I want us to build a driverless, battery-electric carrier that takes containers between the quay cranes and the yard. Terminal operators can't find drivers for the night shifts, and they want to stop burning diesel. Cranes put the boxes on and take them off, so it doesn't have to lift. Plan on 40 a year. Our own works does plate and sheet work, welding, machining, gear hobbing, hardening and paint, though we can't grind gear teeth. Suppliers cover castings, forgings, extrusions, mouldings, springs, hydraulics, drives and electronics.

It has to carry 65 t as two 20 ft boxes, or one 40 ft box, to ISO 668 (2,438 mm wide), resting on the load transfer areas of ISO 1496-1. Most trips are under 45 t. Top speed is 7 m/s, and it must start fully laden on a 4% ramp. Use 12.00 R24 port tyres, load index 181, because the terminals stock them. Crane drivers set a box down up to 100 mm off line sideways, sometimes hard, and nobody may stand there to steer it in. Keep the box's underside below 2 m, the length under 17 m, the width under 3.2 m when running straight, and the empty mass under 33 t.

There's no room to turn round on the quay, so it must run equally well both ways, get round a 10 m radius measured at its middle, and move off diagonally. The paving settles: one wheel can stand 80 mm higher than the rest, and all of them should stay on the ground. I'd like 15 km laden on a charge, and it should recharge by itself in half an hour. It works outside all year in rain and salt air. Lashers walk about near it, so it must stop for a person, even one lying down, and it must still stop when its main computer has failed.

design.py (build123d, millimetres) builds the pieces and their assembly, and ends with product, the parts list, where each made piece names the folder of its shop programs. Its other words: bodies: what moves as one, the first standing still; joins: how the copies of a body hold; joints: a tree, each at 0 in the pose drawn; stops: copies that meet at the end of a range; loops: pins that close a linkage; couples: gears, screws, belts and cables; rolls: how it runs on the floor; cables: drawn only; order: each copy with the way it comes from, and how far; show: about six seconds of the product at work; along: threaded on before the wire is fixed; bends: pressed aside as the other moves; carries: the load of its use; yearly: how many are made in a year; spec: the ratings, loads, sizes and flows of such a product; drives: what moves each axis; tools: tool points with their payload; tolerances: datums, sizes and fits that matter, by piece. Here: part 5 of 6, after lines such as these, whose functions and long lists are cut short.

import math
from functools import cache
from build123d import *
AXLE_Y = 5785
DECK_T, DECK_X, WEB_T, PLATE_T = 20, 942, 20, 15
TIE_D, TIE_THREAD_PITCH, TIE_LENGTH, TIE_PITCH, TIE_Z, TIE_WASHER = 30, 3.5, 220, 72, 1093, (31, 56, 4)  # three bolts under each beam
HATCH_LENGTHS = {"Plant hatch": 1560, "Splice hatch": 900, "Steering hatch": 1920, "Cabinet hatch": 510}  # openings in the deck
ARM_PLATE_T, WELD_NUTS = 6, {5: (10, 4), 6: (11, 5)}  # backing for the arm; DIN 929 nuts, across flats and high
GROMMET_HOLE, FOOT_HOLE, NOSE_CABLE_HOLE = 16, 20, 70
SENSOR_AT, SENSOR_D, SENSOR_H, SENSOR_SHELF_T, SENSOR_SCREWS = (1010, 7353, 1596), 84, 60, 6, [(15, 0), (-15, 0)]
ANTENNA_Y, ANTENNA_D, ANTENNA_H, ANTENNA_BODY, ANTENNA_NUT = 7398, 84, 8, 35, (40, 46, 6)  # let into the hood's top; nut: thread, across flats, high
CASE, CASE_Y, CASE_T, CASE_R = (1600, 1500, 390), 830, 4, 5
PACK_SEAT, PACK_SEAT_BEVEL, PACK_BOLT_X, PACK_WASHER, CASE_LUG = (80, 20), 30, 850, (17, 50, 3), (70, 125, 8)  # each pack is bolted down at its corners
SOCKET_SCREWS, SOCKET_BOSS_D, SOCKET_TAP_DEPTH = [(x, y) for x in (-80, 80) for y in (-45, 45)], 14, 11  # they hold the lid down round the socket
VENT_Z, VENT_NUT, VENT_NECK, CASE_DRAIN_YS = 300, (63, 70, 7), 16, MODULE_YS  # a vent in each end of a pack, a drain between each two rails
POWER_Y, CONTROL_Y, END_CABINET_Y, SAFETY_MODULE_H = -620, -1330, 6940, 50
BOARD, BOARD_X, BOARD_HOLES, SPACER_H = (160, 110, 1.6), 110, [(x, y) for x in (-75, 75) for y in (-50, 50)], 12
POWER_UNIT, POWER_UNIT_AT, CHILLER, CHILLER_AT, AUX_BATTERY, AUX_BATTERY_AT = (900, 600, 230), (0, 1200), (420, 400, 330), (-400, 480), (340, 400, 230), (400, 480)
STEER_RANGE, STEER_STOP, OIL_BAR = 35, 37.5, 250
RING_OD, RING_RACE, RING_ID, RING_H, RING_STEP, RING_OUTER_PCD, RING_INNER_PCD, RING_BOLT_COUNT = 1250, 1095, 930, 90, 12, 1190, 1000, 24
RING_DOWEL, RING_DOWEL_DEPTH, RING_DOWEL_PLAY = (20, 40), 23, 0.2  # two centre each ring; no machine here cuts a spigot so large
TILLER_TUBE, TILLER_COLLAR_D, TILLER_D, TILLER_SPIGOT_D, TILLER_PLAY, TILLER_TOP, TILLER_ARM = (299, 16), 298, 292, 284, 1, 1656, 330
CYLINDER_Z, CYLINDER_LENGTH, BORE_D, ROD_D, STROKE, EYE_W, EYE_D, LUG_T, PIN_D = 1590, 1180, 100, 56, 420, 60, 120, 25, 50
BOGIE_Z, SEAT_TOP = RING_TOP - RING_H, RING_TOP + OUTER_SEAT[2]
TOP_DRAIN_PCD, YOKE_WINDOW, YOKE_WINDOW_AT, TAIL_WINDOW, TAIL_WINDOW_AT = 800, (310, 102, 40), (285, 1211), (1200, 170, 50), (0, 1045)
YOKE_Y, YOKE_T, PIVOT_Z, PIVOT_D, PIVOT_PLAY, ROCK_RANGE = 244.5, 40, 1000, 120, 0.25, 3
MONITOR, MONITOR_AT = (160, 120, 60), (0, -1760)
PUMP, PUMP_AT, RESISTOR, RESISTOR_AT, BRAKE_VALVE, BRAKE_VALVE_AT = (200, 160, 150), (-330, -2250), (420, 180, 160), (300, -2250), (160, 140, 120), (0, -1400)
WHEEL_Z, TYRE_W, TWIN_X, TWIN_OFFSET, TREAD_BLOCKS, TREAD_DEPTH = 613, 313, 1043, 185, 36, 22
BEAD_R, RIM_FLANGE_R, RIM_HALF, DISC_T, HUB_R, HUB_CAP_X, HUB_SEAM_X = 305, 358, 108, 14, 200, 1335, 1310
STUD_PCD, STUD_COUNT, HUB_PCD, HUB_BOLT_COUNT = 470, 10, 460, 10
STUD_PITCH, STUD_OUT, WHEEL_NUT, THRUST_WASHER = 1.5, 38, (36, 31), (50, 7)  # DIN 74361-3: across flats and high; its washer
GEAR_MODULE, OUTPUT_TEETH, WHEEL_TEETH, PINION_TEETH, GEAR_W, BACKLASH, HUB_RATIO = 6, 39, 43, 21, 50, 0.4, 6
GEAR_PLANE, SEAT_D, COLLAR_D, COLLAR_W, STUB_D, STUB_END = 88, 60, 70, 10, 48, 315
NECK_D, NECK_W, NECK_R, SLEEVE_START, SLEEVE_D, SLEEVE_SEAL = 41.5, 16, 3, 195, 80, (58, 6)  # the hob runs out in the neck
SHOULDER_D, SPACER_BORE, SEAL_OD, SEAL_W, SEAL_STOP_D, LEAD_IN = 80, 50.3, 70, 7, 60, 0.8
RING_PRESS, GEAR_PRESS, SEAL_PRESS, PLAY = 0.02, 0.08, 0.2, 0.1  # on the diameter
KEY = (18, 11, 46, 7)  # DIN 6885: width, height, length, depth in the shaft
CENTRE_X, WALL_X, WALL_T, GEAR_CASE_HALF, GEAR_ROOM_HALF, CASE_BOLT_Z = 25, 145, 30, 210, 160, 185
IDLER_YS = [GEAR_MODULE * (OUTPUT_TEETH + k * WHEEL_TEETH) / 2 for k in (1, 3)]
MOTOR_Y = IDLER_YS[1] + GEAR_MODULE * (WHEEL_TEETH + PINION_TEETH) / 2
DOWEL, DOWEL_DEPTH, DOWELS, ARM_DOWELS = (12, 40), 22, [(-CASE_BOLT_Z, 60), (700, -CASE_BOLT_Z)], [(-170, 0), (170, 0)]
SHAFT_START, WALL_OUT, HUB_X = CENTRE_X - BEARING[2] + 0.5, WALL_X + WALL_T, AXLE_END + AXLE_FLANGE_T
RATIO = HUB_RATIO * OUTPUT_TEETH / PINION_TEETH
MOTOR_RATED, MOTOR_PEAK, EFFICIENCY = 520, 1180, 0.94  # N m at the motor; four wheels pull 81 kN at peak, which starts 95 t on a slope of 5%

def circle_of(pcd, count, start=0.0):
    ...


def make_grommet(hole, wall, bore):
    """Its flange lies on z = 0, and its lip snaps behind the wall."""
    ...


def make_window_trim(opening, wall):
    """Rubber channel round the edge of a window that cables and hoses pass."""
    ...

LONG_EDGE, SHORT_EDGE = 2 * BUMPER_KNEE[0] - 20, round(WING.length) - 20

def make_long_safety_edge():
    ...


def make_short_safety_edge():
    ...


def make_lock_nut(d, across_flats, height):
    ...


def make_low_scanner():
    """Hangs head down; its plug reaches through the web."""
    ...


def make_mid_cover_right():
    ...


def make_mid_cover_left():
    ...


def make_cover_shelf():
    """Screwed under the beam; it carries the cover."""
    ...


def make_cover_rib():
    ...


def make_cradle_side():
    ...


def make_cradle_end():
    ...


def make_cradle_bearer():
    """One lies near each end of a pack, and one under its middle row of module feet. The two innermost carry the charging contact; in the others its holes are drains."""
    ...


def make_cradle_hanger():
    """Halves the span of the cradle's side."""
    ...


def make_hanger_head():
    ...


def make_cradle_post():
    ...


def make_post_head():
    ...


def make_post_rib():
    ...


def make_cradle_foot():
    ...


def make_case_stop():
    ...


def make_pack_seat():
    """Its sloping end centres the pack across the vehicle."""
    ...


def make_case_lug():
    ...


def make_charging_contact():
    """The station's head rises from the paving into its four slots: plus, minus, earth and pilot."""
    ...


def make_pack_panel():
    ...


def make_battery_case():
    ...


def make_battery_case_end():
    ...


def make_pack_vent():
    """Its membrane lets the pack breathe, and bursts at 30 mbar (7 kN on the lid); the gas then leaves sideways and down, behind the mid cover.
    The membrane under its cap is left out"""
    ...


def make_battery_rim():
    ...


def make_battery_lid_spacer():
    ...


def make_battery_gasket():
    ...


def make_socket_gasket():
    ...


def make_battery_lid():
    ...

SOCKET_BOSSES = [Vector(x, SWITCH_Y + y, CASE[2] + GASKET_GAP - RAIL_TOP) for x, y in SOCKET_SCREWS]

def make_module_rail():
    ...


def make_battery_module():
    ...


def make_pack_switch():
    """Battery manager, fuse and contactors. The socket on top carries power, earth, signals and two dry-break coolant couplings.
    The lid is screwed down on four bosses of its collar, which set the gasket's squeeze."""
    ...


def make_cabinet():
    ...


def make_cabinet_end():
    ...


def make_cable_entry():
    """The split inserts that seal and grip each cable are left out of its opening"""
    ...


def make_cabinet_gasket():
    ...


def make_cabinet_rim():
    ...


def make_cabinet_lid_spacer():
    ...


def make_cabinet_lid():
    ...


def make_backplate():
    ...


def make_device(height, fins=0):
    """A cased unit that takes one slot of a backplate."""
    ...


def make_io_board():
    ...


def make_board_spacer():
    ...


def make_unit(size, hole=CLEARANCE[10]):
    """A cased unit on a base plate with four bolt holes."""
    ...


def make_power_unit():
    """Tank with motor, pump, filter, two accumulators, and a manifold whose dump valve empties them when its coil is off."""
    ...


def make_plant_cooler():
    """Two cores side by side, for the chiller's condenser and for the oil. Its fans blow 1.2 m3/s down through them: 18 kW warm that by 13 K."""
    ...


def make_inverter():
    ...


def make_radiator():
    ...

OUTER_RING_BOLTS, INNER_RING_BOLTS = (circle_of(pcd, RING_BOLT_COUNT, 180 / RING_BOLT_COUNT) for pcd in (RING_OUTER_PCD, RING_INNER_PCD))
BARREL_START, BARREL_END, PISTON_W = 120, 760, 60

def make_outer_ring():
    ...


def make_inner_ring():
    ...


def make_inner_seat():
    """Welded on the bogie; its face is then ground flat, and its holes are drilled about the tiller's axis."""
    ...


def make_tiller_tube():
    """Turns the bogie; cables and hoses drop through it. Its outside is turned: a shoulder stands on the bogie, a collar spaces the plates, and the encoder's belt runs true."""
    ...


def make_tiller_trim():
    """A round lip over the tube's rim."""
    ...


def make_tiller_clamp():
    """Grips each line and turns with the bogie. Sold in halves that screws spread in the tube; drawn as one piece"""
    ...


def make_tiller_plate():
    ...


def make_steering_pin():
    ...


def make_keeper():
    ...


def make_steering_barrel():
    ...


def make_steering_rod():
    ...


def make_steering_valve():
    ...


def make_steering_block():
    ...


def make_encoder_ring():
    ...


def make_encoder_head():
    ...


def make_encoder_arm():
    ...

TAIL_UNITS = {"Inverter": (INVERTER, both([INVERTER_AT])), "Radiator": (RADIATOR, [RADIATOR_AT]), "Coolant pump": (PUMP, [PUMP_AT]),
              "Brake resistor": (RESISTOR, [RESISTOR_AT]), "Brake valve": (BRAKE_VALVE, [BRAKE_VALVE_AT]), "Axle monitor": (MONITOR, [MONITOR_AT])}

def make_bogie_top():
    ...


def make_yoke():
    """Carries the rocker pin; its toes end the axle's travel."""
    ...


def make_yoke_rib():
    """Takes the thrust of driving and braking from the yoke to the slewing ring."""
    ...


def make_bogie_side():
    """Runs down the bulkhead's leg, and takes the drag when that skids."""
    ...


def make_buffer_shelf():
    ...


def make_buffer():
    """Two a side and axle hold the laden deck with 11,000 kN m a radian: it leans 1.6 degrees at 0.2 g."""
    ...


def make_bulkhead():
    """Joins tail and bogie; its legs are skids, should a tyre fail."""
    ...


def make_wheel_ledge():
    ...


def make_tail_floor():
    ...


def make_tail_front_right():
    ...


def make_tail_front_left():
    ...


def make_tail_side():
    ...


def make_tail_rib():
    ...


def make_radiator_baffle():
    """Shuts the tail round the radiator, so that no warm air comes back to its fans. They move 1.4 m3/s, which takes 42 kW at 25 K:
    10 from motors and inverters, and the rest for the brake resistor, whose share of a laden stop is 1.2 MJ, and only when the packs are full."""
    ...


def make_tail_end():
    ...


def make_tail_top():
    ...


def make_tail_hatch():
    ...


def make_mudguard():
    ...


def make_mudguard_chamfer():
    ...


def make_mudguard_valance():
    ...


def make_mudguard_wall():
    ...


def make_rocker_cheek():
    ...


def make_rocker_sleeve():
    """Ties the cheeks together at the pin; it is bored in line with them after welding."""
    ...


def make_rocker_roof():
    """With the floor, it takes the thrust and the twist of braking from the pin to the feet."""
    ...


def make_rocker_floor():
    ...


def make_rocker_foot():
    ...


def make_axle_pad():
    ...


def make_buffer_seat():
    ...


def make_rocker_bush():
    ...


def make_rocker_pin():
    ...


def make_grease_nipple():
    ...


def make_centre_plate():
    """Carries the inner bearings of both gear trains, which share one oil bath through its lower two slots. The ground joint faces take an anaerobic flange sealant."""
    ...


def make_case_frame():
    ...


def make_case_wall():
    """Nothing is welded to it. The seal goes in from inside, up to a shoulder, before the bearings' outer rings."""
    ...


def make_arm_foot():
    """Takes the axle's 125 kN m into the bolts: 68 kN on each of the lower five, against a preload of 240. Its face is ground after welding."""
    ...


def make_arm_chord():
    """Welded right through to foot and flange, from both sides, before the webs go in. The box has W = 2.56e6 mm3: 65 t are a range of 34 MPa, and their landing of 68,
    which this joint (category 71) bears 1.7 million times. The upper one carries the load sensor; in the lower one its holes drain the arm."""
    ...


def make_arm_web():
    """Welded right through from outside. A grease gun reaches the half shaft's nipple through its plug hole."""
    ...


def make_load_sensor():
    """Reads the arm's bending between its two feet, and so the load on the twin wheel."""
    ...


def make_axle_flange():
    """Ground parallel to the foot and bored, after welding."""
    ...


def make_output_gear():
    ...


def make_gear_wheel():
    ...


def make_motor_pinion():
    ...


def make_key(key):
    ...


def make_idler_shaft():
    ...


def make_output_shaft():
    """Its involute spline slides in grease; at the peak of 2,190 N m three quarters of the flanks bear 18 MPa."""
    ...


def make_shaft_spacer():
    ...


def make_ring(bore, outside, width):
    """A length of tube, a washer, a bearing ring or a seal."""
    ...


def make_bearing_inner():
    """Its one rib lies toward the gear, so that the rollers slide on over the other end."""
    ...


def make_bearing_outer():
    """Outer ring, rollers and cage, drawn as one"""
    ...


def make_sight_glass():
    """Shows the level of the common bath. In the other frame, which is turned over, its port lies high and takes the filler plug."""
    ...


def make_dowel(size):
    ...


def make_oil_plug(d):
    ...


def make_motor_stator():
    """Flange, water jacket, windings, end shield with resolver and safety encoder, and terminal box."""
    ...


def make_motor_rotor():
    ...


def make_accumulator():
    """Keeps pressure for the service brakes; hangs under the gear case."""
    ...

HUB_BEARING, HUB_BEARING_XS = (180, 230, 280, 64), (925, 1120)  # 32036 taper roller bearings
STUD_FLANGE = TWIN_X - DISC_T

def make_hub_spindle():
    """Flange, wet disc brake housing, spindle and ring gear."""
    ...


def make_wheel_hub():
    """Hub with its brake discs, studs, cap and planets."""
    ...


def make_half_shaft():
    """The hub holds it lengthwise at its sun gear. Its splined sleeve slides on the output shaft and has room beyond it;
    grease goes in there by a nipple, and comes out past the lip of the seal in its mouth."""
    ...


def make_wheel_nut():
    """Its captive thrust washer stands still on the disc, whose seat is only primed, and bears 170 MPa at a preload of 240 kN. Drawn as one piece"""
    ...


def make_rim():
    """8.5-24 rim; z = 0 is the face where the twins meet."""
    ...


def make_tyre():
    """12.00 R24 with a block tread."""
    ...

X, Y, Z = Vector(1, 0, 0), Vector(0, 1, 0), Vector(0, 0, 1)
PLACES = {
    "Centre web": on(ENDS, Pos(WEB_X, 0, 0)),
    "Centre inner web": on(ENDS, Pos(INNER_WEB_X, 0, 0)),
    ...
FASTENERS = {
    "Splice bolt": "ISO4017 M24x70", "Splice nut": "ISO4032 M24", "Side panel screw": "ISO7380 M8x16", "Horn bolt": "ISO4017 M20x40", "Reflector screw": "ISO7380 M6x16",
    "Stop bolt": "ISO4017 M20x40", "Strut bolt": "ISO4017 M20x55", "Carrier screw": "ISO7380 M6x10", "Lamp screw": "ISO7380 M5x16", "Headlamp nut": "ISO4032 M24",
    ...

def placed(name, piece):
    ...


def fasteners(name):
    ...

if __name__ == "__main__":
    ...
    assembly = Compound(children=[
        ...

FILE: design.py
        *placed("Low scanner", make_low_scanner()),  # Low scanner
        *fasteners("Low scanner screw"),  # Low scanner screw
        *placed("Long safety edge", make_long_safety_edge()),  # Long safety edge
        *placed("Short safety edge", make_short_safety_edge()),  # Short safety edge
        *fasteners("Edge screw"),  # Edge screw
        *placed("Mid cover right", make_mid_cover_right()),  # Mid cover right
        *placed("Mid cover left", make_mid_cover_left()),  # Mid cover left
        *placed("Cover shelf", make_cover_shelf()),  # Cover shelf
        *placed("Cover rib", make_cover_rib()),  # Cover rib
        *fasteners("Cover bolt"),  # Cover bolt
        *placed("Cradle side", make_cradle_side()),  # Cradle side
        *placed("Cradle end", make_cradle_end()),  # Cradle end
        *placed("Cradle bearer", make_cradle_bearer()),  # Cradle bearer
        *placed("Case stop", make_case_stop()),  # Case stop
        *placed("Pack seat", make_pack_seat()),  # Pack seat
        *placed("Case lug", make_case_lug()),  # Case lug
        *placed("Pack washer", make_ring(*PACK_WASHER)),  # Pack washer
        *fasteners("Pack bolt"),  # Pack bolt
        *placed("Cradle hanger", make_cradle_hanger()),  # Cradle hanger
        *placed("Hanger head", make_hanger_head()),  # Hanger head
        *fasteners("Hanger bolt"),  # Hanger bolt
        *placed("Charging contact", make_charging_contact()),  # Charging contact
        *fasteners("Contact bolt"),  # Contact bolt
        *placed("Cradle post", make_cradle_post()),  # Cradle post
        *placed("Post head", make_post_head()),  # Post head
        *placed("Post rib", make_post_rib()),  # Post rib
        *placed("Cradle foot", make_cradle_foot()),  # Cradle foot
        *fasteners("Cradle bolt"),  # Cradle bolt
        *placed("Pack panel", make_pack_panel()),  # Pack panel
        *fasteners("Pack panel screw"),  # Pack panel screw
        *placed("Battery case", make_battery_case()),  # Battery case
        *placed("Battery case end", make_battery_case_end()),  # Battery case end
        *placed("Pack vent", make_pack_vent()),  # Pack vent
        *placed("Vent nut", make_lock_nut(*VENT_NUT)),  # Vent nut
        *placed("Pack drain", make_grommet(GROMMET_HOLE, CASE_T, 8)),  # Pack drain
        *placed("Battery rim", make_battery_rim()),  # Battery rim
        *placed("Module rail", make_module_rail()),  # Module rail
        *placed("Battery module", make_battery_module()),  # Battery module
        *placed("Pack switch", make_pack_switch()),  # Pack switch
        *fasteners("Module bolt"),  # Module bolt
        *placed("Battery lid spacer", make_battery_lid_spacer()),  # Battery lid spacer
        *placed("Battery gasket", make_battery_gasket()),  # Battery gasket
        *placed("Socket gasket", make_socket_gasket()),  # Socket gasket
        *placed("Battery lid", make_battery_lid()),  # Battery lid
        *fasteners("Battery lid screw"),  # Battery lid screw
        *fasteners("Socket screw"),  # Socket screw
        *placed("Cabinet", make_cabinet()),  # Cabinet
        *placed("Cabinet end", make_cabinet_end()),  # Cabinet end
        *placed("Cabinet rim", make_cabinet_rim()),  # Cabinet rim
        *placed("Cable entry", make_cable_entry()),  # Cable entry
        *placed("Backplate", make_backplate()),  # Backplate
        *fasteners("Cabinet bolt"),  # Cabinet bolt
        *placed("Fuse block", make_device(150)),  # Fuse block
        *placed("Converter", make_device(70, 8)),  # Converter
        *placed("Precharge unit", make_device(60)),  # Precharge unit
        *placed("Main contactors", make_device(150)),  # Main contactors
        *placed("Vehicle controller", make_device(140, 6)),  # Vehicle controller
        *placed("Navigation computer", make_device(70, 10)),  # Navigation computer
        *placed("Router", make_device(45)),  # Router
        *placed("Safety controller", make_device(140)),  # Safety controller
        *placed("Ethernet switch", make_device(140)),  # Ethernet switch
        *placed("Safety module", make_device(SAFETY_MODULE_H)),  # Safety module
        *fasteners("Device screw"),  # Device screw
        *placed("Board spacer", make_board_spacer()),  # Board spacer
        *placed("IO board", make_io_board()),  # IO board
        *fasteners("Board screw"),  # Board screw
        *placed("Cabinet lid spacer", make_cabinet_lid_spacer()),  # Cabinet lid spacer
        *placed("Cabinet gasket", make_cabinet_gasket()),  # Cabinet gasket
        *placed("Cabinet lid", make_cabinet_lid()),  # Cabinet lid
        *fasteners("Cabinet lid screw"),  # Cabinet lid screw
        *placed("Hydraulic power unit", make_power_unit()),  # Hydraulic power unit
        *placed("Battery chiller", make_unit(CHILLER)),  # Battery chiller
        *placed("Auxiliary battery", make_unit(AUX_BATTERY)),  # Auxiliary battery
        *fasteners("Plant bolt"),  # Plant bolt
        *placed("Plant cooler", make_plant_cooler()),  # Plant cooler
        *fasteners("Cooler bolt"),  # Cooler bolt
        *fasteners("Earth bolt"),  # Earth bolt
        *placed("Outer ring", make_outer_ring()),  # Outer ring
        *placed("Inner ring", make_inner_ring()),  # Inner ring
        *fasteners("Outer ring bolt"),  # Outer ring bolt
        *fasteners("Inner ring bolt"),  # Inner ring bolt
        *placed("Inner seat", make_inner_seat()),  # Inner seat
        *placed("Inner ring dowel", make_dowel(RING_DOWEL)),  # Inner ring dowel
        *placed("Tiller tube", make_tiller_tube()),  # Tiller tube
        *placed("Tiller trim", make_tiller_trim()),  # Tiller trim
        *placed("Tiller clamp", make_tiller_clamp()),  # Tiller clamp
        *placed("Tiller plate", make_tiller_plate()),  # Tiller plate
        *placed("Steering barrel", make_steering_barrel()),  # Steering barrel
        *placed("Steering rod", make_steering_rod()),  # Steering rod
        *placed("Anchor pin", make_steering_pin()),  # Anchor pin
        *placed("Tiller pin", make_steering_pin()),  # Tiller pin
        *placed("Anchor keeper", make_keeper()),  # Anchor keeper
        *placed("Tiller keeper", make_keeper()),  # Tiller keeper
        *fasteners("Anchor keeper bolt"),  # Anchor keeper bolt
        *fasteners("Tiller keeper bolt"),  # Tiller keeper bolt
        *placed("Steering valve", make_steering_valve()),  # Steering valve
        *fasteners("Valve bolt"),  # Valve bolt
        *placed("Steering lug", make_steering_block()),  # Steering lug
        *placed("Encoder belt", make_encoder_ring()),  # Encoder belt
        *placed("Encoder arm", make_encoder_arm()),  # Encoder arm
        *placed("Encoder head", make_encoder_head()),  # Encoder head
        *fasteners("Encoder screw"),  # Encoder screw
        *fasteners("Encoder arm bolt"),  # Encoder arm bolt
        *placed("Bogie top", make_bogie_top()),  # Bogie top
        *placed("Yoke", make_yoke()),  # Yoke
        *placed("Yoke rib", make_yoke_rib()),  # Yoke rib
        *placed("Bogie side", make_bogie_side()),  # Bogie side
        *placed("Buffer shelf", make_buffer_shelf()),  # Buffer shelf
        *placed("Buffer", make_buffer()),  # Buffer
        *placed("Yoke trim", make_window_trim(YOKE_WINDOW, YOKE_T)),  # Yoke trim
        *placed("Bulkhead trim", make_window_trim(TAIL_WINDOW, PLATE_T)),  # Bulkhead trim
        *placed("Bulkhead", make_bulkhead()),  # Bulkhead
        *placed("Wheel ledge", make_wheel_ledge()),  # Wheel ledge
        *placed("Tail floor", make_tail_floor()),  # Tail floor
        *placed("Tail front right", make_tail_front_right()),  # Tail front right
        *placed("Tail front left", make_tail_front_left()),  # Tail front left
        *placed("Tail side", make_tail_side()),  # Tail side
        *placed("Tail rib", make_tail_rib()),  # Tail rib
        *placed("Radiator baffle", make_radiator_baffle()),  # Radiator baffle
        *placed("Tail end", make_tail_end()),  # Tail end
        *placed("Tail top", make_tail_top()),  # Tail top
        *placed("Tail hatch", make_tail_hatch()),  # Tail hatch
        *fasteners("Hatch screw"),  # Hatch screw
        *placed("Inverter", make_inverter()),  # Inverter
        *placed("Radiator", make_radiator()),  # Radiator
        *placed("Coolant pump", make_unit(PUMP)),  # Coolant pump
        *placed("Brake resistor", make_unit(RESISTOR)),  # Brake resistor
        *placed("Brake valve", make_unit(BRAKE_VALVE)),  # Brake valve
        *placed("Axle monitor", make_unit(MONITOR)),  # Axle monitor
        *fasteners("Tail unit bolt"),  # Tail unit bolt
        *fasteners("Tail earth bolt"),  # Tail earth bolt
        *placed("Mudguard", make_mudguard()),  # Mudguard
        *placed("Mudguard chamfer", make_mudguard_chamfer()),  # Mudguard chamfer
        *placed("Mudguard valance", make_mudguard_valance()),  # Mudguard valance
        *placed("Mudguard wall", make_mudguard_wall()),  # Mudguard wall
        *fasteners("Mudguard bolt"),  # Mudguard bolt
        *placed("Rocker cheek", make_rocker_cheek()),  # Rocker cheek
        *placed("Rocker sleeve", make_rocker_sleeve()),  # Rocker sleeve
        *placed("Rocker roof", make_rocker_roof()),  # Rocker roof
        *placed("Rocker floor", make_rocker_floor()),  # Rocker floor
        *placed("Rocker foot", make_rocker_foot()),  # Rocker foot
        *placed("Buffer seat", make_buffer_seat()),  # Buffer seat
        *placed("Rocker bush", make_rocker_bush()),  # Rocker bush
        *placed("Rocker pin", make_rocker_pin()),  # Rocker pin
        *placed("Grease nipple", make_grease_nipple()),  # Grease nipple
        *placed("Rocker keeper", make_keeper()),  # Rocker keeper
        *fasteners("Rocker keeper bolt"),  # Rocker keeper bolt
        *fasteners("Saddle bolt"),  # Saddle bolt
        *placed("Axle pad", make_axle_pad()),  # Axle pad
        *placed("Centre plate", make_centre_plate()),  # Centre plate
        *placed("Case frame", make_case_frame()),  # Case frame
        *placed("Dowel", make_dowel(DOWEL)),  # Dowel
        *placed("Case wall", make_case_wall()),  # Case wall
        *placed("Arm dowel", make_dowel(DOWEL)),  # Arm dowel
        *placed("Arm foot", make_arm_foot()),  # Arm foot
        *fasteners("Arm bolt"),  # Arm bolt
        *placed("Arm chord", make_arm_chord()),  # Arm chord
        *placed("Arm web", make_arm_web()),  # Arm web
        *placed("Arm plug", make_oil_plug(24)),  # Arm plug
        *placed("Load sensor", make_load_sensor()),  # Load sensor
        *fasteners("Load sensor screw"),  # Load sensor screw
        *placed("Axle flange", make_axle_flange()),  # Axle flange
        *fasteners("Gear case bolt"),  # Gear case bolt
        *placed("Breather", make_oil_plug(20)),  # Breather
        *placed("Oil plug", make_oil_plug(20)),  # Oil plug
        *placed("Filler plug", make_oil_plug(24)),  # Filler plug
        *placed("Sight glass", make_sight_glass()),  # Sight glass
        *placed("Output shaft", make_output_shaft()),  # Output shaft
        *placed("Idler shaft", make_idler_shaft()),  # Idler shaft
        *placed("Output gear", make_output_gear()),  # Output gear
        *placed("Gear wheel", make_gear_wheel()),  # Gear wheel
        *placed("Gear key", make_key(KEY)),  # Gear key
        *placed("Shaft spacer", make_shaft_spacer()),  # Shaft spacer
        *placed("Bearing inner", make_bearing_inner()),  # Bearing inner
        *placed("Bearing outer", make_bearing_outer()),  # Bearing outer
        *placed("Shaft seal", make_ring(STUB_D, SEAL_OD + SEAL_PRESS, SEAL_W)),  # Shaft seal
        *placed("Motor stator", make_motor_stator()),  # Motor stator
        *placed("Motor rotor", make_motor_rotor()),  # Motor rotor
        *placed("Motor pinion", make_motor_pinion()),  # Motor pinion
        *placed("Pinion key", make_key(KEY)),  # Pinion key
        *fasteners("Motor bolt"),  # Motor bolt
        *placed("Brake accumulator", make_accumulator()),  # Brake accumulator
        *fasteners("Accumulator bolt"),  # Accumulator bolt
        *placed("Hub spindle", make_hub_spindle()),  # Hub spindle
        *placed("Wheel hub", make_wheel_hub()),  # Wheel hub
        *placed("Half shaft", make_half_shaft()),  # Half shaft
        *placed("Sleeve seal", make_ring(STUB_D, *SLEEVE_SEAL)),  # Sleeve seal
        *placed("Hub bearing cone", make_ring(*HUB_BEARING[:2], HUB_BEARING[3])),  # Hub bearing cone
        *placed("Hub bearing cup", make_ring(HUB_BEARING[1] + 0.1, *HUB_BEARING[2:])),  # Hub bearing cup
        *placed("Hub seal", make_ring(340.1, 2 * HUB_R - 36, 16)),  # Hub seal
        *fasteners("Hub bolt"),  # Hub bolt
        *placed("Rim", make_rim()),  # Rim
        *placed("Tyre", make_tyre()),  # Tyre
        *placed("Wheel nut", make_wheel_nut()),  # Wheel nut
    ])


# ================================================================ product
BLUE, BLACK, CHARCOAL, GREY = "#1259ab paint", "#262626 paint", "#3a3a3c paint", "#505154 paint"
S355, S235, STAINLESS, GEAR_STEEL = "structural steel S355", "mild steel S235", "stainless steel 304", "case-hardening steel 16MnCr5"
COPIES = {name: [f"{name}-{k + 1}" for k in range(len(places))] for name, places in PLACES.items()}
for handed in ("Corner fairing", "Lamp carrier", "Mid cover", "Tail front"):
    COPIES[handed] = [copy for end in zip(COPIES[f"{handed} right"], COPIES[f"{handed} left"]) for copy in end]


def made(material, finish, *names, folder=None):
    return {name: {"folder": folder or name.lower().replace(" ", "_"), "material": material} | ({"finish": finish} if finish else {}) for name in names}


def bought(what, finish, threads=(), material="steel", **grams):
    """The parts of one bought unit, with the mass of each; the threads belong to the first."""
    parts = {name.replace("_", " "): {"bought": what, "finish": finish, "material": material, "grams": g} for name, g in grams.items()}
    if threads:
        next(iter(parts.values()))["threads"] = [{"male": male, "d": d, "pitch": pitch, "from": a, "to": b} for male, d, pitch, a, b in threads]
    return parts


HUB_DRIVE = "planetary hub reducer 6:1 with splined, sealed half shaft, taper roller bearings, wet disc brake and spring parking brake"
MARKER, BUTTON, WHEEL = "LED side marker lamp 24 V 1 W", "emergency stop button 22 mm, two NC contacts, 24 V", "wheel 8.5-24 with port tyre 12.00 R24, load index 181"
PIECES = {
    **made(S355, BLACK, "Centre web", "Centre inner web", "Centre flange", "Centre deck", "Cross member", "Plant floor", "Centre splice", "Centre gusset", "End web", "End inner web",
           "End flange", "Bolster", "End deck", "Anchor member", "Anchor lug", "End member", "End plate", "End splice", "End gusset", "Sensor shelf", "Horn base", "Horn cheek", "Horn ramp",
           "Horn ledge", "Horn belly", "Horn rib", "Stop side", "Stop cheek", "Stop ramp", "Stop back", "Stop tube", "Bumper deck", "Bumper skid", "Bumper web", "Bumper post", "Bumper fascia",
           "Cradle side", "Cradle end", "Cradle bearer", "Case stop", "Cradle post", "Post head", "Post rib", "Cradle foot", "Tiller tube", "Tiller plate", "Bogie top", "Yoke", "Bogie side",
           "Buffer shelf", "Bulkhead", "Wheel ledge", "Rocker cheek", "Rocker foot", "Buffer seat", "Axle pad", "Centre plate", "Case frame", "Case wall", "Arm chord", "Axle flange",
           "Centre splice block", "End splice block", "Anchor flange", "Anchor rib", "Ring rib", "Yoke rib", "Fairing strut", "Strut head", "Strut back", "Strut outer web", "Strut inner web",
           "Floor collar", "Middle ring rib", "Outer seat", "Inner seat", "Pack seat", "Cradle hanger", "Hanger head", "Rocker sleeve", "Rocker roof", "Rocker floor", "Arm foot",
           "Arm web", "Cooler tray", "Horn foot", "Bumper rib"),
    **made(S355, BLACK, "Centre upper pad", "End upper pad", folder="upper_pad"),
    **made(S355, BLACK, "Centre lower pad", "End lower pad", folder="lower_pad"),
    **made("aluminium 5052-H32", BLACK, *HATCH_LENGTHS),
    **made(S355, BLACK, "Steering stop", "Steering lug", folder="steering_block"),
    **made("wear steel 450 HB", BLACK, "Landing pad"),
    **made(S235, BLUE, "Inner side panel", "Outer side panel", "Corner fairing right", "Corner fairing left", "Fairing foot", "Arm plate", "Mid cover right",
           "Mid cover left", "Cover shelf", "Cover rib", "Pack panel", "Battery case", "Battery case end", "Case lug", "Battery rim", "Module rail", "Battery lid spacer", "Battery lid"),
    **made(S235, CHARCOAL, "Lamp carrier right", "Lamp carrier left", "End panel", "Panel rib", "Panel plate", "Tail floor", "Tail front right", "Tail front left", "Tail side",
           "Tail rib", "Radiator baffle", "Tail end", "Tail top", "Tail hatch"),
    **made(S235, GREY, "Hood", "Hood back", "Lamp recess"),
    **made(S235, BLACK, "Scanner arm", "Mudguard", "Mudguard chamfer", "Mudguard valance", "Mudguard wall"),
    **made(S235, "zinc steel", "Backplate", "Encoder arm"),
    **made(S235, "zinc steel", "Anchor keeper", "Tiller keeper", "Rocker keeper", folder="keeper"),
    **made(STAINLESS, None, "Cabinet", "Cabinet end", "Cabinet rim", "Cabinet lid spacer", "Cabinet lid"),
    **made("foam", "black rubber", "Battery gasket", "Socket gasket", "Cabinet gasket"),  # closed-cell EPDM
    **made("alloy steel 42CrMo4", "blackened steel", "Anchor pin", "Tiller pin", folder="steering_pin"),
    **made("alloy steel 42CrMo4", "blackened steel", "Rocker pin"),
    **made("phosphor bronze", None, "Rocker bush"),
    **made(GEAR_STEEL, None, "Output shaft", "Idler shaft", "Output gear", "Gear wheel", "Motor pinion"),
    **made("steel C45", None, "Shaft spacer"),
    **made("FR4", None, "IO board"),
    **{name: {"bought": standard} for name, standard in FASTENERS.items()},
    "Side panel screw": {"bought": FASTENERS["Side panel screw"], "finish": BLUE},
    **{name: {"bought": FASTENERS[name], "finish": BLACK} for name in ("Stop tube screw", "Hatch screw", "Edge screw", "Horn bolt", "Stop bolt", "Splice bolt", "Splice nut", "Deck screw", "Cradle bolt",
                                                                     "Saddle bolt", "Gear case bolt", "Arm bolt", "Motor bolt", "Accumulator bolt", "Horn plug", "Bumper nut", "Panel screw")},
    **{name: {"bought": f"ISO2338 {DOWEL[0]}x{DOWEL[1]}"} for name in ("Dowel", "Arm dowel")},
    **{name: {"bought": f"ISO2338 {RING_DOWEL[0]}x{RING_DOWEL[1]}"} for name in ("Outer ring dowel", "Inner ring dowel")},
    "Stop tube washer": {"bought": "ISO7089 M12", "finish": BLACK},
    **bought("wheel nut with captive thrust washer DIN 74361-3, M24x1.5, class 10", BLACK, [(False, 24, STUD_PITCH, (0, 0, 0), (0, 0, WHEEL_NUT[1]))], Wheel_nut=210),
    **bought(f"hexagon bolt ISO 4017, M{TIE_D} x {TIE_LENGTH}, class 10.9", BLACK, [(True, TIE_D, TIE_THREAD_PITCH, (0, 0, 0), (0, 0, -TIE_LENGTH))], Tie_bolt=1360),
    **bought("washer ISO 7089, 30, 300 HV", BLACK, Tie_washer=54),
    **bought("large washer ISO 7093, 16, 300 HV", "zinc steel", Pack_washer=41),
    **bought("rubber buffer 40 x 45, stud M10", "black rubber", [(True, 10, 1.5, (0, 0, 0), (0, 0, -16))], "rubber NR", Centre_deck_buffer=80),
    **bought("rubber buffer 40 x 30, stud M10", "black rubber", [(True, 10, 1.5, (0, 0, 0), (0, 0, -16))], "rubber NR", End_deck_buffer=60),
    **bought("weld nut DIN 929 M6", BLUE, [(False, 6, 1, (0, 0, 0), (0, 0, WELD_NUTS[6][1]))], Lip_nut=3),
    **bought("weld nut DIN 929 M6", CHARCOAL, [(False, 6, 1, (0, 0, 0), (0, 0, WELD_NUTS[6][1]))], Return_nut=3),
    **{name: part for nut in ("Lamp_nut", "Marker_nut", "Bar_lamp_nut")
       for name, part in bought("weld nut DIN 929 M5", CHARCOAL, [(False, 5, 0.8, (0, 0, 0), (0, 0, WELD_NUTS[5][1]))], **{nut: 2}).items()},
    **bought("cable grommet for a 16 hole in 3 mm sheet", "black rubber", material="rubber EPDM", Sheet_grommet=2),
    **bought("cable grommet for a 20 hole in an 8 mm wall", "black rubber", material="rubber EPDM", Foot_grommet=4),
    **bought("one-way drain grommet with a duckbill, for a 16 hole in a 4 mm wall", "black rubber", material="rubber EPDM", Pack_drain=3),
    **bought("battery vent M63x1.5 with sealing ring and a breathing membrane that bursts at 30 mbar", "black plastic", [(True, VENT_NUT[0], 1.5, (0, 0, 0), (0, 0, -VENT_NECK))], "PA6-GF30 V0", Pack_vent=85),
    **bought("lock nut M63x1.5", "brass", [(False, VENT_NUT[0], 1.5, (0, 0, 0), (0, 0, VENT_NUT[2]))], "brass", Vent_nut=65),
    **bought("lock nut M40x1.5", "brass", [(False, ANTENNA_NUT[0], 1.5, (0, 0, 0), (0, 0, ANTENNA_NUT[2]))], "brass", Antenna_nut=29),
    **bought("cable grommet for a 70 hole in a 25 mm wall", "black rubber", material="rubber EPDM", Bolster_grommet=40),
    **bought("cable grommet for an 80 hole in a 10 mm wall", "black rubber", material="rubber EPDM", Floor_grommet=25),
    **bought("edge channel for a 40 mm wall, cut to length", "black rubber", material="rubber EPDM", Yoke_trim=200),
    **bought("edge channel for a 15 mm wall, cut to length", "black rubber", material="rubber EPDM", Bulkhead_trim=380),
    **bought("edge trim with a spring steel clip and a round lip, cut to length", "black rubber", material="rubber EPDM", Tiller_trim=420),
    **bought("round cable and hose transit clamp, eight ways", "black rubber", material="rubber EPDM", Tiller_clamp=4200),
    **bought("cable and hose clamp block, nine ways", "black plastic", material="PP", Cable_clamp=1300),
    **bought("grease nipple DIN 71412 A M10x1", "zinc steel", [(True, 10, 1, (0, 0, 0), (0, 0, -5.5))], Grease_nipple=6),
    **bought("reflector 120 x 100", "dark grey plastic", material="acrylic", Reflector=90),
    **bought("LED strip lamp, red, 24 V 3 W", "#e0241f plastic", material="PC", Red_lamp=120, Bar_lamp=120),
    **bought("LED strip lamp, amber, 24 V 3 W", "#f5b30c plastic", material="PC", Amber_lamp=120),
    **bought("LED headlamp 24 V 15 W, stem M24", "white plastic", [(True, 24, 3, (0, 0, 0), (0, 0, -30))], "PC", Headlamp=260),
    **bought(MARKER, "dark grey plastic", material="PC", Marker_base=50),
    **bought(MARKER, "#f5b30c plastic", material="PC", Marker_lens=20),
    **bought(BUTTON, "#d21f1b plastic", [(True, 22, 1, (0, 0, 0), (0, 0, -20))], "PA6", Stop_button=80),
    **bought("lock nut M22x1", "black plastic", [(False, 22, 1, (0, 0, 0), (0, 0, 6))], "PA6", Button_nut=4),
    **bought("yellow legend plate for a 22 mm stop button", "#e8d53a plastic", material="PVC", Button_plate=30),
    **bought("outdoor safety lidar scanner 24 V 12 W, protective fields to 20 m, two safety outputs, safety bus and Ethernet", "black plastic", [(False, 10, 1.5, (0, 0, 0), (0, 0, 20))], "aluminium", Corner_scanner=1600),
    **bought("outdoor safety lidar scanner 24 V 8 W, protective fields to 20 m, two safety outputs and safety bus", "black plastic", material="aluminium", Low_scanner=1200),
    **bought("flat satellite and radio antenna with receiver and sealing ring, 24 V 4 W, Ethernet", "dark grey plastic", [(True, ANTENNA_NUT[0], 1.5, (0, 0, 0), (0, 0, -ANTENNA_BODY))], "ASA", Antenna=140),
    **bought("lidar sensor 24 V 8 W, Ethernet", "chrome", [(False, 6, 1, (*p, 0), (*p, 14)) for p in SENSOR_SCREWS], "aluminium", Upper_sensor=520),
    **bought(f"pressure-sensitive safety edge on its rail, {LONG_EDGE} long, 24 V, with 8.2 kOhm end resistor", "#484848 plastic", material="aluminium", Long_safety_edge=2100),
    **bought(f"pressure-sensitive safety edge on its rail, {SHORT_EDGE} long, 24 V, with 8.2 kOhm end resistor", "#484848 plastic", material="aluminium", Short_safety_edge=650),
    **bought("lithium titanate battery module 104 V 140 Ah with cold plate, cell protection and thermistors", "aluminium", material="aluminium", Battery_module=250_000),
    **bought("battery management and switch unit 750 V 400 A with fuse, contactors, leak sensor and socket", "#e8731a plastic",
             [(False, 6, 1, tuple(boss), tuple(boss - Z * SOCKET_TAP_DEPTH)) for boss in SOCKET_BOSSES], "aluminium", Pack_switch=38_000),
    **bought("cable entry frame 260 x 50 with sealing and strain relief inserts", "black rubber", material="rubber EPDM", Cable_entry=60),
    **bought("fuse block 750 V, 4 x 160 A, 2 x 63 A and 10 A", "#e8731a plastic", material="PBT-GF30 V0", Fuse_block=4200),
    **bought("DC/DC converter 750 V to 24 V 3 kW", "aluminium", material="aluminium", Converter=3400),
    **bought("precharge resistor and relay with insulation monitor 750 V", "grey plastic", material="PBT-GF30 V0", Precharge_unit=1500),
    **bought("pairs of main and charging contactors 750 V 750 A with mirror contacts, coils 24 V", "black plastic", material="PBT-GF30 V0", Main_contactors=6200),
    **bought("automatic underbody charging connector, vehicle side, 750 V 500 A, with shutters, earth and pilot", "black plastic", material="aluminium", Charging_contact=22_000),
    **bought("vehicle controller 24 V 20 W, CAN, with five fused outputs of 30 A", "aluminium", material="aluminium", Vehicle_controller=2200),
    **bought("navigation computer 24 V 60 W with inertial sensor", "aluminium", material="aluminium", Navigation_computer=2600),
    **bought("router 24 V 10 W", "grey plastic", material="aluminium", Router=900),

    **bought("safety controller 24 V 15 W, two channels", "#e8d53a plastic", material="PC", Safety_controller=1400),
    **bought("safety I/O module 24 V 5 W, PL e, with safety bus, test-pulsed two-channel, encoder and three 8.2 kOhm inputs, and three outputs of 2 A that switch both poles", "#e8d53a plastic",
             material="PC", Safety_module=800),
    **bought("safety monitor 24 V 4 W, PL d, for two encoders and two load sensors, with safety bus", "#e8d53a plastic", material="aluminium", Axle_monitor=1500),
    **bought("bolt-on strain sensor 24 V, two channels, PL d", "steel", material="stainless steel", Load_sensor=400),
    **bought("Ethernet switch 24 V 8 W, M12 ports", "grey plastic", material="aluminium", Ethernet_switch=1300),
    **bought("hexagon spacer M3 x 12, male and female", "brass", [(True, 3, 0.5, (0, 0, 0), (0, 0, -6)), (False, 3, 0.5, (0, 0, SPACER_H), (0, 0, SPACER_H - 8))], "brass", Board_spacer=2),
    **bought("hydraulic power unit 630 V 22 kW, 250 bar, with power-limited pump, cooling pump, relief valve, 110 l tank, accumulators and 24 V dump valve", "#5b6770 paint", Hydraulic_power_unit=390_000),
    **bought("battery chiller 630 V 5 kW with liquid-cooled condenser and pumps", "light grey paint", Battery_chiller=62_000),
    **bought("combined coolant and oil cooler 18 kW with two fans 24 V 300 W", "black plastic", material="aluminium", Plant_cooler=42_000),
    **bought("lead battery 24 V 100 Ah in its tray, with fuse and isolator", "black plastic", material="PP", Auxiliary_battery=68_000),
    **bought("four-point slewing ring bearing 930 x 1250 x 90 with lip seals and dowel holes", "blackened steel",
             [(False, 20, 2.5, (*p, RING_H), (*p, RING_H - 45)) for p in OUTER_RING_BOLTS], Outer_ring=170_000, Inner_ring=150_000),
    **bought("hydraulic cylinder 100/56 x 420, 250 bar, with spherical eyes", BLACK, Steering_barrel=34_000),
    **bought("hydraulic cylinder 100/56 x 420, 250 bar, with spherical eyes", "chrome", Steering_rod=22_000),
    **bought("spring-centred proportional valve 24 V 100 l/min with load-holding checks, its own driver and isolated CAN", "#5b6770 paint", Steering_valve=14_000),
    **bought("magnetic encoder belt with its clamp", "black rubber", material="rubber NBR", Encoder_belt=350),
    **bought("absolute safety encoder head 24 V, PL d, with a two-channel safe output and CAN", "aluminium", material="aluminium", Encoder_head=300),
    **bought("polyurethane spring buffer 160 x 100, 12 kN/mm, stud M16", "black rubber", [(True, 16, 2, (0, 0, 0), (0, 0, 20))], "TPU", Buffer=2900),
    **bought("liquid-cooled inverter 750 V 200 A with safe torque off", "aluminium", material="aluminium", Inverter=24_000),
    **bought("radiator with two fans 24 V 300 W", "black plastic", material="aluminium", Radiator=26_000),
    **bought("coolant pump 24 V 200 W with header tank", "white plastic", material="PP", Coolant_pump=6000),
    **bought("liquid-cooled brake resistor 750 V, 60 kW for 30 s, with thermal cut-out", "aluminium", material="aluminium", Brake_resistor=21_000),
    **bought("brake valve block 24 V, service and parking, with pressure reducer, accumulator charging and a hand pump that frees the brakes for towing", "#5b6770 paint", Brake_valve=15_000),
    **bought("breather plug M20 with sealing ring", "zinc steel", [(True, 20, 2.5, (0, 0, 0), (0, 0, -16))], Breather=80),
    **bought("oil plug M20 with sealing ring", "zinc steel", [(True, 20, 2.5, (0, 0, 0), (0, 0, -16))], Oil_plug=80),
    **bought("oil plug M24 with sealing ring", "zinc steel", [(True, 24, 3, (0, 0, 0), (0, 0, -16))], Filler_plug=115),
    **bought("screw plug M24", BLACK, [(True, 24, 3, (0, 0, 0), (0, 0, -16))], Arm_plug=115),
    **bought("oil sight glass M24 with sealing ring", "zinc steel", [(True, 24, 3, (0, 0, 0), (0, 0, -16))], Sight_glass=150),
    **bought("parallel key DIN 6885 A 18 x 11 x 46", "steel", Gear_key=65, Pinion_key=65),
    **bought("inner ring of a separable cylindrical roller bearing NJ 210 E C3", "steel", Bearing_inner=140),
    **bought("outer ring and rollers of a separable cylindrical roller bearing NJ 210 E C3, 73.5 kN", "steel", Bearing_outer=350),
    **bought("shaft seal 48 x 70 x 7", "black rubber", material="rubber NBR", Shaft_seal=25),
    **bought(f"liquid-cooled synchronous motor 630 V, 1220 rpm, {MOTOR_RATED} N m rated, {MOTOR_PEAK} N m and 80 kW peak, with resolver and two-channel safety encoder", BLACK,
             Motor_stator=135_000, Motor_rotor=55_000),
    **bought("hydraulic accumulator 4 l with bracket", BLACK, Brake_accumulator=19_000),
    **bought(HUB_DRIVE, "#3c3c3c paint", [(True, 24, STUD_PITCH, (*p, STUD_FLANGE), (*p, TWIN_X + DISC_T + STUD_OUT)) for p in circle_of(STUD_PCD, STUD_COUNT)], Wheel_hub=210_000, Hub_spindle=190_000),
    **bought(HUB_DRIVE, "steel", Half_shaft=23_000, Hub_bearing_cone=7500, Hub_bearing_cup=6500, Hub_seal=400),
    **bought(HUB_DRIVE, "black rubber", material="rubber NBR", Sleeve_seal=8),
    **bought(WHEEL, "#1c1c1c paint", Rim=66_000),
    **bought(WHEEL, "#333333 rubber", material="rubber NR", Tyre=92_000),
}


class Zone:
    """The k-th of n equal shares of each piece's copies: an end, a corner or a cabinet. Directions are given as for end B, right side."""

    def __init__(self, label, k, n, sx=1, sy=1):
        self.label, self.k, self.n, self.sx, self.sy = label, k, n, sx, sy

    def share(self, items):
        return items[self.k * len(items) // self.n:(self.k + 1) * len(items) // self.n]

    def __call__(self, *names):
        """A name gives all copies in the zone; (name, i, ...) gives some of them."""
        return [copy for name in names for i, copy in enumerate(self.share(COPIES[name if isinstance(name, str) else name[0]])) if isinstance(name, str) or i in name[1:]]

    def at(self, point):
        x, y, z = Vector(point)
        return [round(self.sx * x, 4), round(self.sy * y, 4), round(z, 4)]

    def put(self, way, travel, *names):
        return {"put": self(*names), "from": self.at(way), "travel": travel}

    def first(self, *names):
        return {"put": self(*names)}

    def group(self, title, *steps):
        return {"group": f"{title} {self.label}".strip(), "steps": list(steps)}

    def bring(self, title, *path):
        """A group comes in along a path, given from its place outward."""
        return {"put": [f"@{title} {self.label}".strip()]} | ({"path": [self.at(move) for move in path]} if path else {})

    def along(self, name, travel=None, then=()):
        """Copies that each go in along their own axis; then: the rest of their way, from there outward."""
        ways = {}
        for copy, place in zip(self(name), self.share(PLACES[name])):
            ways.setdefault(tuple(round(v, 5) + 0 for v in Plane(place).z_dir), []).append(copy)
        length = travel or (int(FASTENERS[name].partition("x")[2] or 30) + 5 if name in FASTENERS else 60)
        if then:
            return [{"put": copies, "path": [[round(v * length, 3) for v in way], *map(self.at, then)]} for way, copies in ways.items()]
        return [{"put": copies, "from": list(way), "travel": length} for way, copies in ways.items()]

    def route(self, path, *names):
        return {"put": self(*names), "path": [self.at(move) for move in path]}


ALL = Zone("", 0, 1)
END = [Zone("A", 0, 2, -1, -1), Zone("B", 1, 2)]
CORNER = [Zone(f"{end.label}{side + 1}", 2 * end.k + side, 4, end.sx * (1 - 2 * side), end.sy) for end in END for side in (0, 1)]
BOX = [Zone(label, k, 4, s, s) for k, (label, s) in enumerate((("power", 1), ("control", 1), ("A", -1), ("B", 1)))]
TRAIN = {"half shaft": ("Output shaft", "Output gear"), "first idler": (("Idler shaft", 0), ("Gear wheel", 0)), "second idler": (("Idler shaft", 1), ("Gear wheel", 1))}

# ---------------------------------------------------------------- what moves as one
BODIES = {"frame": []}
for end in END:
    BODIES[f"bogie {end.label}"] = end(
        "Inner ring", "Inner ring bolt", "Tiller tube", "Tiller plate", "Tiller pin", "Tiller keeper", "Tiller keeper bolt", "Steering lug", "Encoder belt", "Bogie top", "Yoke", "Yoke rib", "Bogie side",
        "Buffer shelf", "Buffer", "Bulkhead", "Wheel ledge", "Tail floor", "Tail front", "Tail side", "Tail rib", "Tail end", "Tail top", "Tail hatch", "Hatch screw", *TAIL_UNITS,
        "Tail unit bolt", "Tail earth bolt", "Mudguard", "Mudguard chamfer", "Mudguard valance", "Mudguard wall", "Mudguard bolt", "Rocker pin", "Grease nipple", "Rocker keeper", "Rocker keeper bolt",
        "Inner seat", "Inner ring dowel", "Tiller trim", "Tiller clamp", "Yoke trim", "Bulkhead trim", "Radiator baffle")
    BODIES[f"axle {end.label}"] = end(
        "Rocker cheek", "Rocker foot", "Buffer seat", "Rocker bush", "Saddle bolt", "Axle pad", "Centre plate", "Case frame", "Dowel", "Case wall", "Arm chord", "Axle flange", "Gear case bolt", "Oil plug", "Breather",
        "Bearing outer", "Shaft seal", "Motor stator", "Motor bolt", "Brake accumulator", "Accumulator bolt", "Hub spindle", "Hub bearing cone", "Hub seal", "Hub bolt",
        "Rocker sleeve", "Rocker roof", "Rocker floor", "Arm dowel", "Arm foot", "Arm bolt", "Sight glass", "Filler plug", "Arm web", "Arm plug", "Load sensor", "Load sensor screw")
for c in CORNER:
    BODIES[f"wheel {c.label}"] = c("Wheel hub", "Hub bearing cup", "Rim", "Tyre", "Wheel nut")
    for k, (title, (shaft, gear)) in enumerate(TRAIN.items()):
        BODIES[f"{title} {c.label}"] = c(shaft, gear, ("Gear key", k), ("Shaft spacer", k), ("Bearing inner", 2 * k, 2 * k + 1))
    BODIES[f"half shaft {c.label}"] += c("Half shaft", "Sleeve seal")
    BODIES[f"rotor {c.label}"] = c("Motor rotor", "Motor pinion", "Pinion key")
    BODIES[f"barrel {c.label}"], BODIES[f"rod {c.label}"] = c("Steering barrel"), c("Steering rod")


# ---------------------------------------------------------------- joins: welds are MAG fillets, full-penetration MAG at the axle arms' ends, TIG on the stainless cabinets, and projection welds at the nuts
def join(how, one, *others):
    """Each copy of the more numerous piece is joined to the copy of the other that shares its place."""
    pairs = []
    for other in others:
        many, few = sorted((COPIES[p] if isinstance(p, str) else p for p in (one, other)), key=len, reverse=True)
        pairs += [[copy, few[k * len(few) // len(many)], how] for k, copy in enumerate(many)]
    return pairs


def every(how, one, other):
    return [[a, b, how] for a in one for b in other]


def by_corner(name):
    """A piece that runs the length of the centre module, once for each corner that it reaches."""
    return [COPIES[name][k] for k in (0, 1, 1, 0)]


JOINS = [
    *join("weld", "Centre deck", "Centre web", "Centre inner web", "Cross member", "Centre splice", ALL(("Landing pad", 0, 2, 4, 6))),
    *join("weld", "Centre flange", "Centre web", "Centre inner web"),
    *join("weld", "Plant floor", "Centre inner web", "Cross member", "Floor collar"),
    *every("weld", ALL("Cross member", "Cooler tray"), ALL("Centre inner web")),
    *join("weld", "Centre splice", "Centre upper pad", "Centre lower pad"),
    *every("weld", ALL("Centre splice"), ALL("Centre web", "Centre inner web", "Centre flange")),
    *join("weld", "Centre gusset", "Centre splice", by_corner("Centre flange")),
    *join("weld", "End deck", "End web", "End inner web", "Anchor member", "End member", "End plate", "End splice", ALL(("Landing pad", 1, 3, 5, 7))),
    *join("weld", "End web", "End flange", "Bolster", "End plate", "End splice", "Sensor shelf"),
    *join("weld", "End inner web", "End flange", "Bolster", "Anchor member", "End member", "End splice"),
    *join("weld", "Bolster", "End flange", "End member", "End plate", "Steering stop", "Outer seat"),
    *join("weld", "End gusset", "End splice", "End flange"),
    *join("weld", "End splice", "End flange", "End upper pad", "End lower pad"),
    *join("weld", "Centre splice block", "Centre gusset", "Centre splice"),
    *join("weld", "End splice block", "End gusset", "End splice"),
    *join("weld", "Anchor member", "Anchor lug", "Anchor flange", "Anchor rib"),
    *join("weld", "Anchor flange", "Anchor rib", "End inner web"),
    *(pair for rib in ("Ring rib", "Middle ring rib") for pair in join("weld", rib, "End inner web", "Bolster", "End deck", "Outer seat")),
    *join("weld", "Anchor rib", "End deck"),
    *join("weld", "Horn cheek", "Horn base", "Horn ramp", "Horn ledge", "Horn belly", "Horn rib", "Horn foot"),
    *join("weld", "Horn base", "Horn ledge", "Horn rib", "Horn foot"),
    *join("weld", "Stop ramp", "Stop side", "Stop cheek", "Stop back"),
    *join("weld", "Stop back", "Stop side", "Stop cheek"),
    *join("weld", "Fairing strut", "Strut head", "Fairing foot", "Corner fairing", "Strut outer web", "Strut inner web"),
    *join("weld", "Strut back", "Strut head", "Fairing foot", "Strut outer web", "Strut inner web"),
    *join("weld", "Strut outer web", "Strut head"),
    *join("weld", "Corner fairing", "Fairing foot", "Arm plate", "Lip nut", "Marker nut"),
    *join("weld", "Lamp carrier", "Return nut", "Lamp nut"),
    *join("weld", "Lamp recess", "Bar lamp nut"),
    *join("snap", "Sheet grommet", "Corner fairing"),
    *join("snap", "Foot grommet", "Fairing foot"),
    *join("snap", "Bolster grommet", "Bolster"),
    *join("snap", "Floor grommet", "Plant floor"),
    *join("snap", "Pack drain", "Battery case"),
    *join("snap", "Yoke trim", "Yoke"),
    *join("snap", "Bulkhead trim", "Bulkhead"),
    *join("weld", "Panel rib", "Panel plate", "End panel"),
    *join("weld", "Hood", "Hood back", "Lamp recess"),
    *join("weld", "Bumper deck", "Bumper web", "Bumper post", "Bumper rib", "Bumper fascia"),
    *join("weld", "Bumper skid", "Bumper web", "Bumper post", "Bumper rib"),
    *join("weld", "Mid cover", "Cover shelf", "Cover rib"),
    *join("weld", "Cover shelf", "Cover rib"),
    *every("weld", ALL("Cradle side"), ALL("Cradle end", "Cradle bearer")),
    *join("weld", ALL(("Cradle bearer", 0, 1, 3, 4)), "Case stop", "Pack seat"),
    *join("weld", "Cradle hanger", "Cradle side", "Hanger head"),
    *join("weld", "Cradle end", "Cradle post", "Cradle foot"),
    *join("weld", "Cradle post", "Post head", "Post rib"),
    *join("weld", "Post head", "Post rib"),
    *join("weld", "Battery case", "Battery case end", "Module rail", "Battery rim"),
    *join("weld", "Battery rim", "Battery case end"),
    *(pair for end in END for k in (0, 1) for pair in every("weld", end(("Battery case end", k)), end(("Case lug", k, k + 2)))),
    *join("weld", "Cabinet", "Cabinet end", "Cabinet rim"),
    *join("weld", "Cabinet rim", "Cabinet end"),
    *join("snap", "Cable entry", "Cabinet end"),
    *join("weld", "Bogie top", "Inner seat", "Tiller tube", "Steering lug", "Yoke", "Yoke rib", "Bogie side", "Bulkhead"),
    *join("weld", "Yoke", "Yoke rib"),
    *join("press", "Outer seat", "Outer ring dowel"),
    *join("press", "Inner seat", "Inner ring dowel"),
    *join("weld", "Tiller tube", "Tiller plate"),
    *join("clamp", "Tiller tube", "Encoder belt", "Tiller trim", "Tiller clamp"),
    *join("weld", "Bogie side", "Buffer shelf"),
    *(pair for end in END for pair in every("weld", end("Yoke"), end("Bogie side", "Buffer shelf"))),
    *(pair for end in END for pair in every("weld", end("Rocker cheek"), end("Rocker foot", "Buffer seat", "Rocker sleeve", "Rocker roof", "Rocker floor"))),
    *join("weld", "Bulkhead", "Bogie side", "Wheel ledge", "Tail floor", "Tail front", "Tail top"),
    *join("weld", "Tail floor", "Tail front", "Tail side", "Tail rib", "Tail end"),
    *join("weld", "Tail top", "Tail front", "Tail side", "Tail end"),
    *join("weld", "Tail rib", "Tail front", "Tail side"),
    *join("weld", "Tail end", "Tail side"),
    *join("weld", "Radiator baffle", "Tail floor", "Tail side"),
    *join("weld", "Mudguard", "Mudguard wall", "Mudguard chamfer"),
    *join("weld", "Mudguard chamfer", "Mudguard valance"),
    *(pair for plate in ("Arm chord", "Arm web") for pair in join("weld", plate, "Arm foot", "Axle flange")),
    *(pair for c in CORNER for pair in every("weld", c("Arm chord"), c("Arm web")) + every("weld", c(("Arm chord", c.k % 2)), c("Axle pad"))),
    *join("press", "Rocker bush", "Rocker cheek", "Rocker sleeve"),
    *join("press", "Motor rotor", "Motor pinion"),
    *join("press", "Case wall", "Shaft seal", "Arm dowel"),
    *join("press", "Case frame", "Dowel"),
    *(pair for c in CORNER for k, (shaft, gear) in enumerate(TRAIN.values()) for pair in every("press", c(shaft), c(gear, ("Bearing inner", 2 * k, 2 * k + 1)))),
    *(pair for c in CORNER for pair in every("press", c("Case wall"), c(("Bearing outer", 1, 3, 5))) + every("press", END[c.k // 2]("Centre plate"), c(("Bearing outer", 0, 2, 4)))),
]

# ---------------------------------------------------------------- joints, gearing and drives
JOINTS, STOPS, LOOPS, COUPLES, DRIVES, BENDS = [], [], [], [], [], []
# N m at full lock. Turning at rest under 47 t takes about 80,000, and the pump's 22 kW then give 5 degrees a second; rolling, they give the full speed.
STEER_TORQUE = 1000 * math.floor(OIL_BAR / 10 * math.pi / 4 * (2 * BORE_D ** 2 - ROD_D ** 2) * TILLER_ARM * math.cos(math.radians(STEER_RANGE)) / 1e6)


def hinge(name, on_body, moves, at, axis, **more):
    return {"name": name, "type": "hinge", "on": on_body, "moves": moves, "at": at, "axis": list(axis), **more}


for end in END:
    e = end.label
    JOINTS += [hinge(f"steer {e}", "frame", f"bogie {e}", end.at((0, AXLE_Y, BOGIE_Z + RING_H / 2)), Z, range=[-STEER_RANGE, STEER_RANGE]),
               hinge(f"rock {e}", f"bogie {e}", f"axle {e}", end.at((0, AXLE_Y, PIVOT_Z)), end.at(-Y), range=[-ROCK_RANGE, ROCK_RANGE], holds_by=end(("Buffer", 0), ("Buffer seat", 0)))]
    # Each axle is centred by all four of its buffers, and each foot lands on both yokes; one pair is named
    STOPS += [{"joint": f"rock {e}", "at": s * ROCK_RANGE, "between": end(("Rocker foot", k), ("Yoke", 0))} for k, s in enumerate((1, -1))]
    # Both cylinders drive, one pushing and one pulling, and the valve's load-holding checks are the brake; one cylinder is named
    DRIVES.append({"joint": f"steer {e}", "by": end(("Steering barrel", 0), ("Steering rod", 0)), "rated": STEER_TORQUE, "peak": STEER_TORQUE, "speed": 20, "brake": True})
for c in CORNER:
    n, axle = c.label, f"axle {c.label[0]}"
    JOINTS += [hinge(f"{title} {n}", axle, f"{title} {n}", c.at((x, AXLE_Y + y, WHEEL_Z)), X)
               for title, x, y in (("wheel", TWIN_X, 0), ("half shaft", WALL_X, 0), ("first idler", WALL_X, IDLER_YS[0]), ("second idler", WALL_X, IDLER_YS[1]), ("rotor", WALL_OUT, MOTOR_Y))]
    JOINTS += [hinge(f"barrel {n}", "frame", f"barrel {n}", c.at((TILLER_ARM, AXLE_Y - CYLINDER_LENGTH, CYLINDER_Z)), Z, range=[-5, 5]),
               {"name": f"rod {n}", "type": "slide", "on": f"barrel {n}", "moves": f"rod {n}", "at": c.at((TILLER_ARM, AXLE_Y - CYLINDER_LENGTH + BARREL_END, CYLINDER_Z)),
                "axis": c.at(Y), "range": [-STROKE / 2, STROKE / 2]}]
    LOOPS.append({"between": [f"rod {n}", f"bogie {n[0]}"], "at": c.at((TILLER_ARM, AXLE_Y, CYLINDER_Z)), "axis": list(Z)})
    COUPLES += [{"follows": f"half shaft {n}", "drive": f"wheel {n}", "ratio": HUB_RATIO, "between": c("Half shaft", "Wheel hub"), "unit": True},
                {"follows": f"first idler {n}", "drive": f"half shaft {n}", "ratio": -OUTPUT_TEETH / WHEEL_TEETH, "between": c(("Gear wheel", 0), "Output gear")},
                {"follows": f"second idler {n}", "drive": f"first idler {n}", "ratio": -1, "between": c(("Gear wheel", 1), ("Gear wheel", 0))},
                {"follows": f"rotor {n}", "drive": f"second idler {n}", "ratio": -WHEEL_TEETH / PINION_TEETH, "between": c("Motor pinion", ("Gear wheel", 1))}]
    DRIVES.append({"joint": f"wheel {n}", "by": c("Motor stator", "Motor rotor"), "rated": round(MOTOR_RATED * RATIO * EFFICIENCY, -2), "peak": round(MOTOR_PEAK * RATIO * EFFICIENCY, -2),
                   "speed": round(math.degrees(7000 / WHEEL_Z)), "brake": True})
    BENDS += [c(("Buffer", k), "Buffer seat") for k in (0, 1)]


# ---------------------------------------------------------------- order of assembly
def centre_module():
    """Welded up from its deck."""
    return ALL.group("centre module", ALL.first("Centre deck"), ALL.put(Z, 30, ("Landing pad", 0, 2, 4, 6)), ALL.put(-Z, 700, "Centre inner web"), ALL.put(-Z, 700, "Cross member"),
                     ALL.group("floor", ALL.first("Plant floor"), ALL.put(Z, 30, "Floor collar")), ALL.bring("floor", -Z * 120), ALL.put(-Z, 200, "Cooler tray"), ALL.put(-Z, 700, "Centre web"),
                     ALL.put(-Z, 200, "Centre flange"), *(end.put(Y, 400, "Centre splice") for end in END), ALL.put(-Z, 120, "Centre gusset"), ALL.put(-Z, 100, "Centre splice block"),
                     *(end.put(Y, 20, "Centre upper pad", "Centre lower pad") for end in END), ALL.put(Z, 20, "Floor grommet"))


def end_module(e):
    return e.group("end module", e.first("End deck"), e.put(Z, 30, ("Landing pad", 1, 3)), e.put(-Z, 600, "End inner web"), e.put(-Z, 400, "Anchor member", "End member"),
                   e.put(Y, 200, ("Anchor lug", 1, 3)), e.put(Y, 200, ("Anchor lug", 0, 2)), e.put(-Z, 400, "Anchor rib", "Ring rib", "Middle ring rib"), e.put(-Z, 80, "Anchor flange"),
                   e.put(-Z, 600, "End web"), e.put(-Z, 450, "Bolster"), e.put(-Z, 80, "Outer seat"), e.put(-Z, 350, "End flange"),
                   e.put(Y, 30, "End plate"), e.put(-Y, 400, "End splice"), e.put(-Z, 120, "End gusset"), e.put(-Z, 100, "End splice block"), e.put(-Z, 80, "Steering stop"),
                   e.put(-Y, 20, "End upper pad", "End lower pad"), e.put(Y, 100, "Sensor shelf"), e.put(-Z, 30, "Outer ring dowel"), e.put(Z, 40, "Bolster grommet"))


def gear_train(c):
    """Shafts, case, arm and motor of one wheel go onto the centre plate. Each bearing ring is pressed into its own seat, so that no force passes through the rollers."""
    steps = [c.put(X, 30, ("Bearing outer", 0, 2, 4))]
    for k, (title, (shaft, gear)) in enumerate(TRAIN.items()):
        steps += [c.group(title, c.first(shaft), *along_key(c, ("Gear key", k)), c.put(X, 240, gear), c.put(X, 185, ("Shaft spacer", k)),
                          c.put(-X, 30, ("Bearing inner", 2 * k)), c.put(X, 175, ("Bearing inner", 2 * k + 1))),
                  c.bring(title, X * 320)]
    return [*steps, c.group("case frame", c.first("Case frame"), *c.along("Dowel", 25)), c.bring("case frame", X * 320),
            c.group("case wall", c.first("Case wall"), c.put(-X, 35, "Shaft seal"), c.put(-X, 30, ("Bearing outer", 1, 3, 5)), c.put(X, 25, "Arm dowel")), c.bring("case wall", X * 200),
            *c.along("Gear case bolt"),
            c.group("axle arm", c.first("Arm foot"), c.put(X, 30, "Arm chord"), c.put(X, 30, "Axle flange"), *c.along("Arm web", 160), c.put(Z, 150, "Axle pad")),
            c.bring("axle arm", X * 200), *c.along("Arm bolt"), c.put(Z, 120, "Load sensor"), *c.along("Load sensor screw"), *c.along("Arm plug", 25), *c.along("Oil plug", 25), *c.along("Breather", 25),
            c.group("motor", c.first("Motor stator", "Motor rotor"), *along_key(c, ("Pinion key", 0)), c.put(-X, 60, "Motor pinion")), c.bring("motor", X * 120), *c.along("Motor bolt")]


def along_key(c, key):
    return [{"put": c(key), "from": list(Plane(c.share(PLACES[key[0]])[key[1]]).z_dir), "travel": 15}]


def axle(e):
    corners = CORNER[2 * e.k:2 * e.k + 2]
    hubs = [step for c in corners for step in (c.put(X, 700, "Hub spindle", "Wheel hub", "Half shaft", "Sleeve seal", "Hub bearing cone", "Hub bearing cup", "Hub seal"), *c.along("Hub bolt", 720))]
    wheels = [step for c in corners for step in (c.put(X, 750, ("Rim", 0), ("Tyre", 0)), c.put(X, 400, ("Rim", 1), ("Tyre", 1)), *c.along("Wheel nut", 45))]
    return e.group("axle", e.first("Centre plate"), *(step for c in corners for step in gear_train(c)), *e.along("Sight glass", 25), *e.along("Filler plug", 25),
                   *hubs, e.put(-Z, 100, "Brake accumulator"), *e.along("Accumulator bolt"),
                   e.group("rocker", e.first("Rocker foot"), e.put(Z, 60, "Rocker cheek"), e.put(Z, 250, "Rocker sleeve"), e.put(Z, 60, "Buffer seat"), e.put(-Z, 120, "Rocker floor"),
                           e.put(Z, 200, "Rocker roof"), e.put(-Y, 100, ("Rocker bush", 0)), e.put(Y, 100, ("Rocker bush", 1))),
                   e.bring("rocker", Z * 150), *e.along("Saddle bolt"), *wheels)
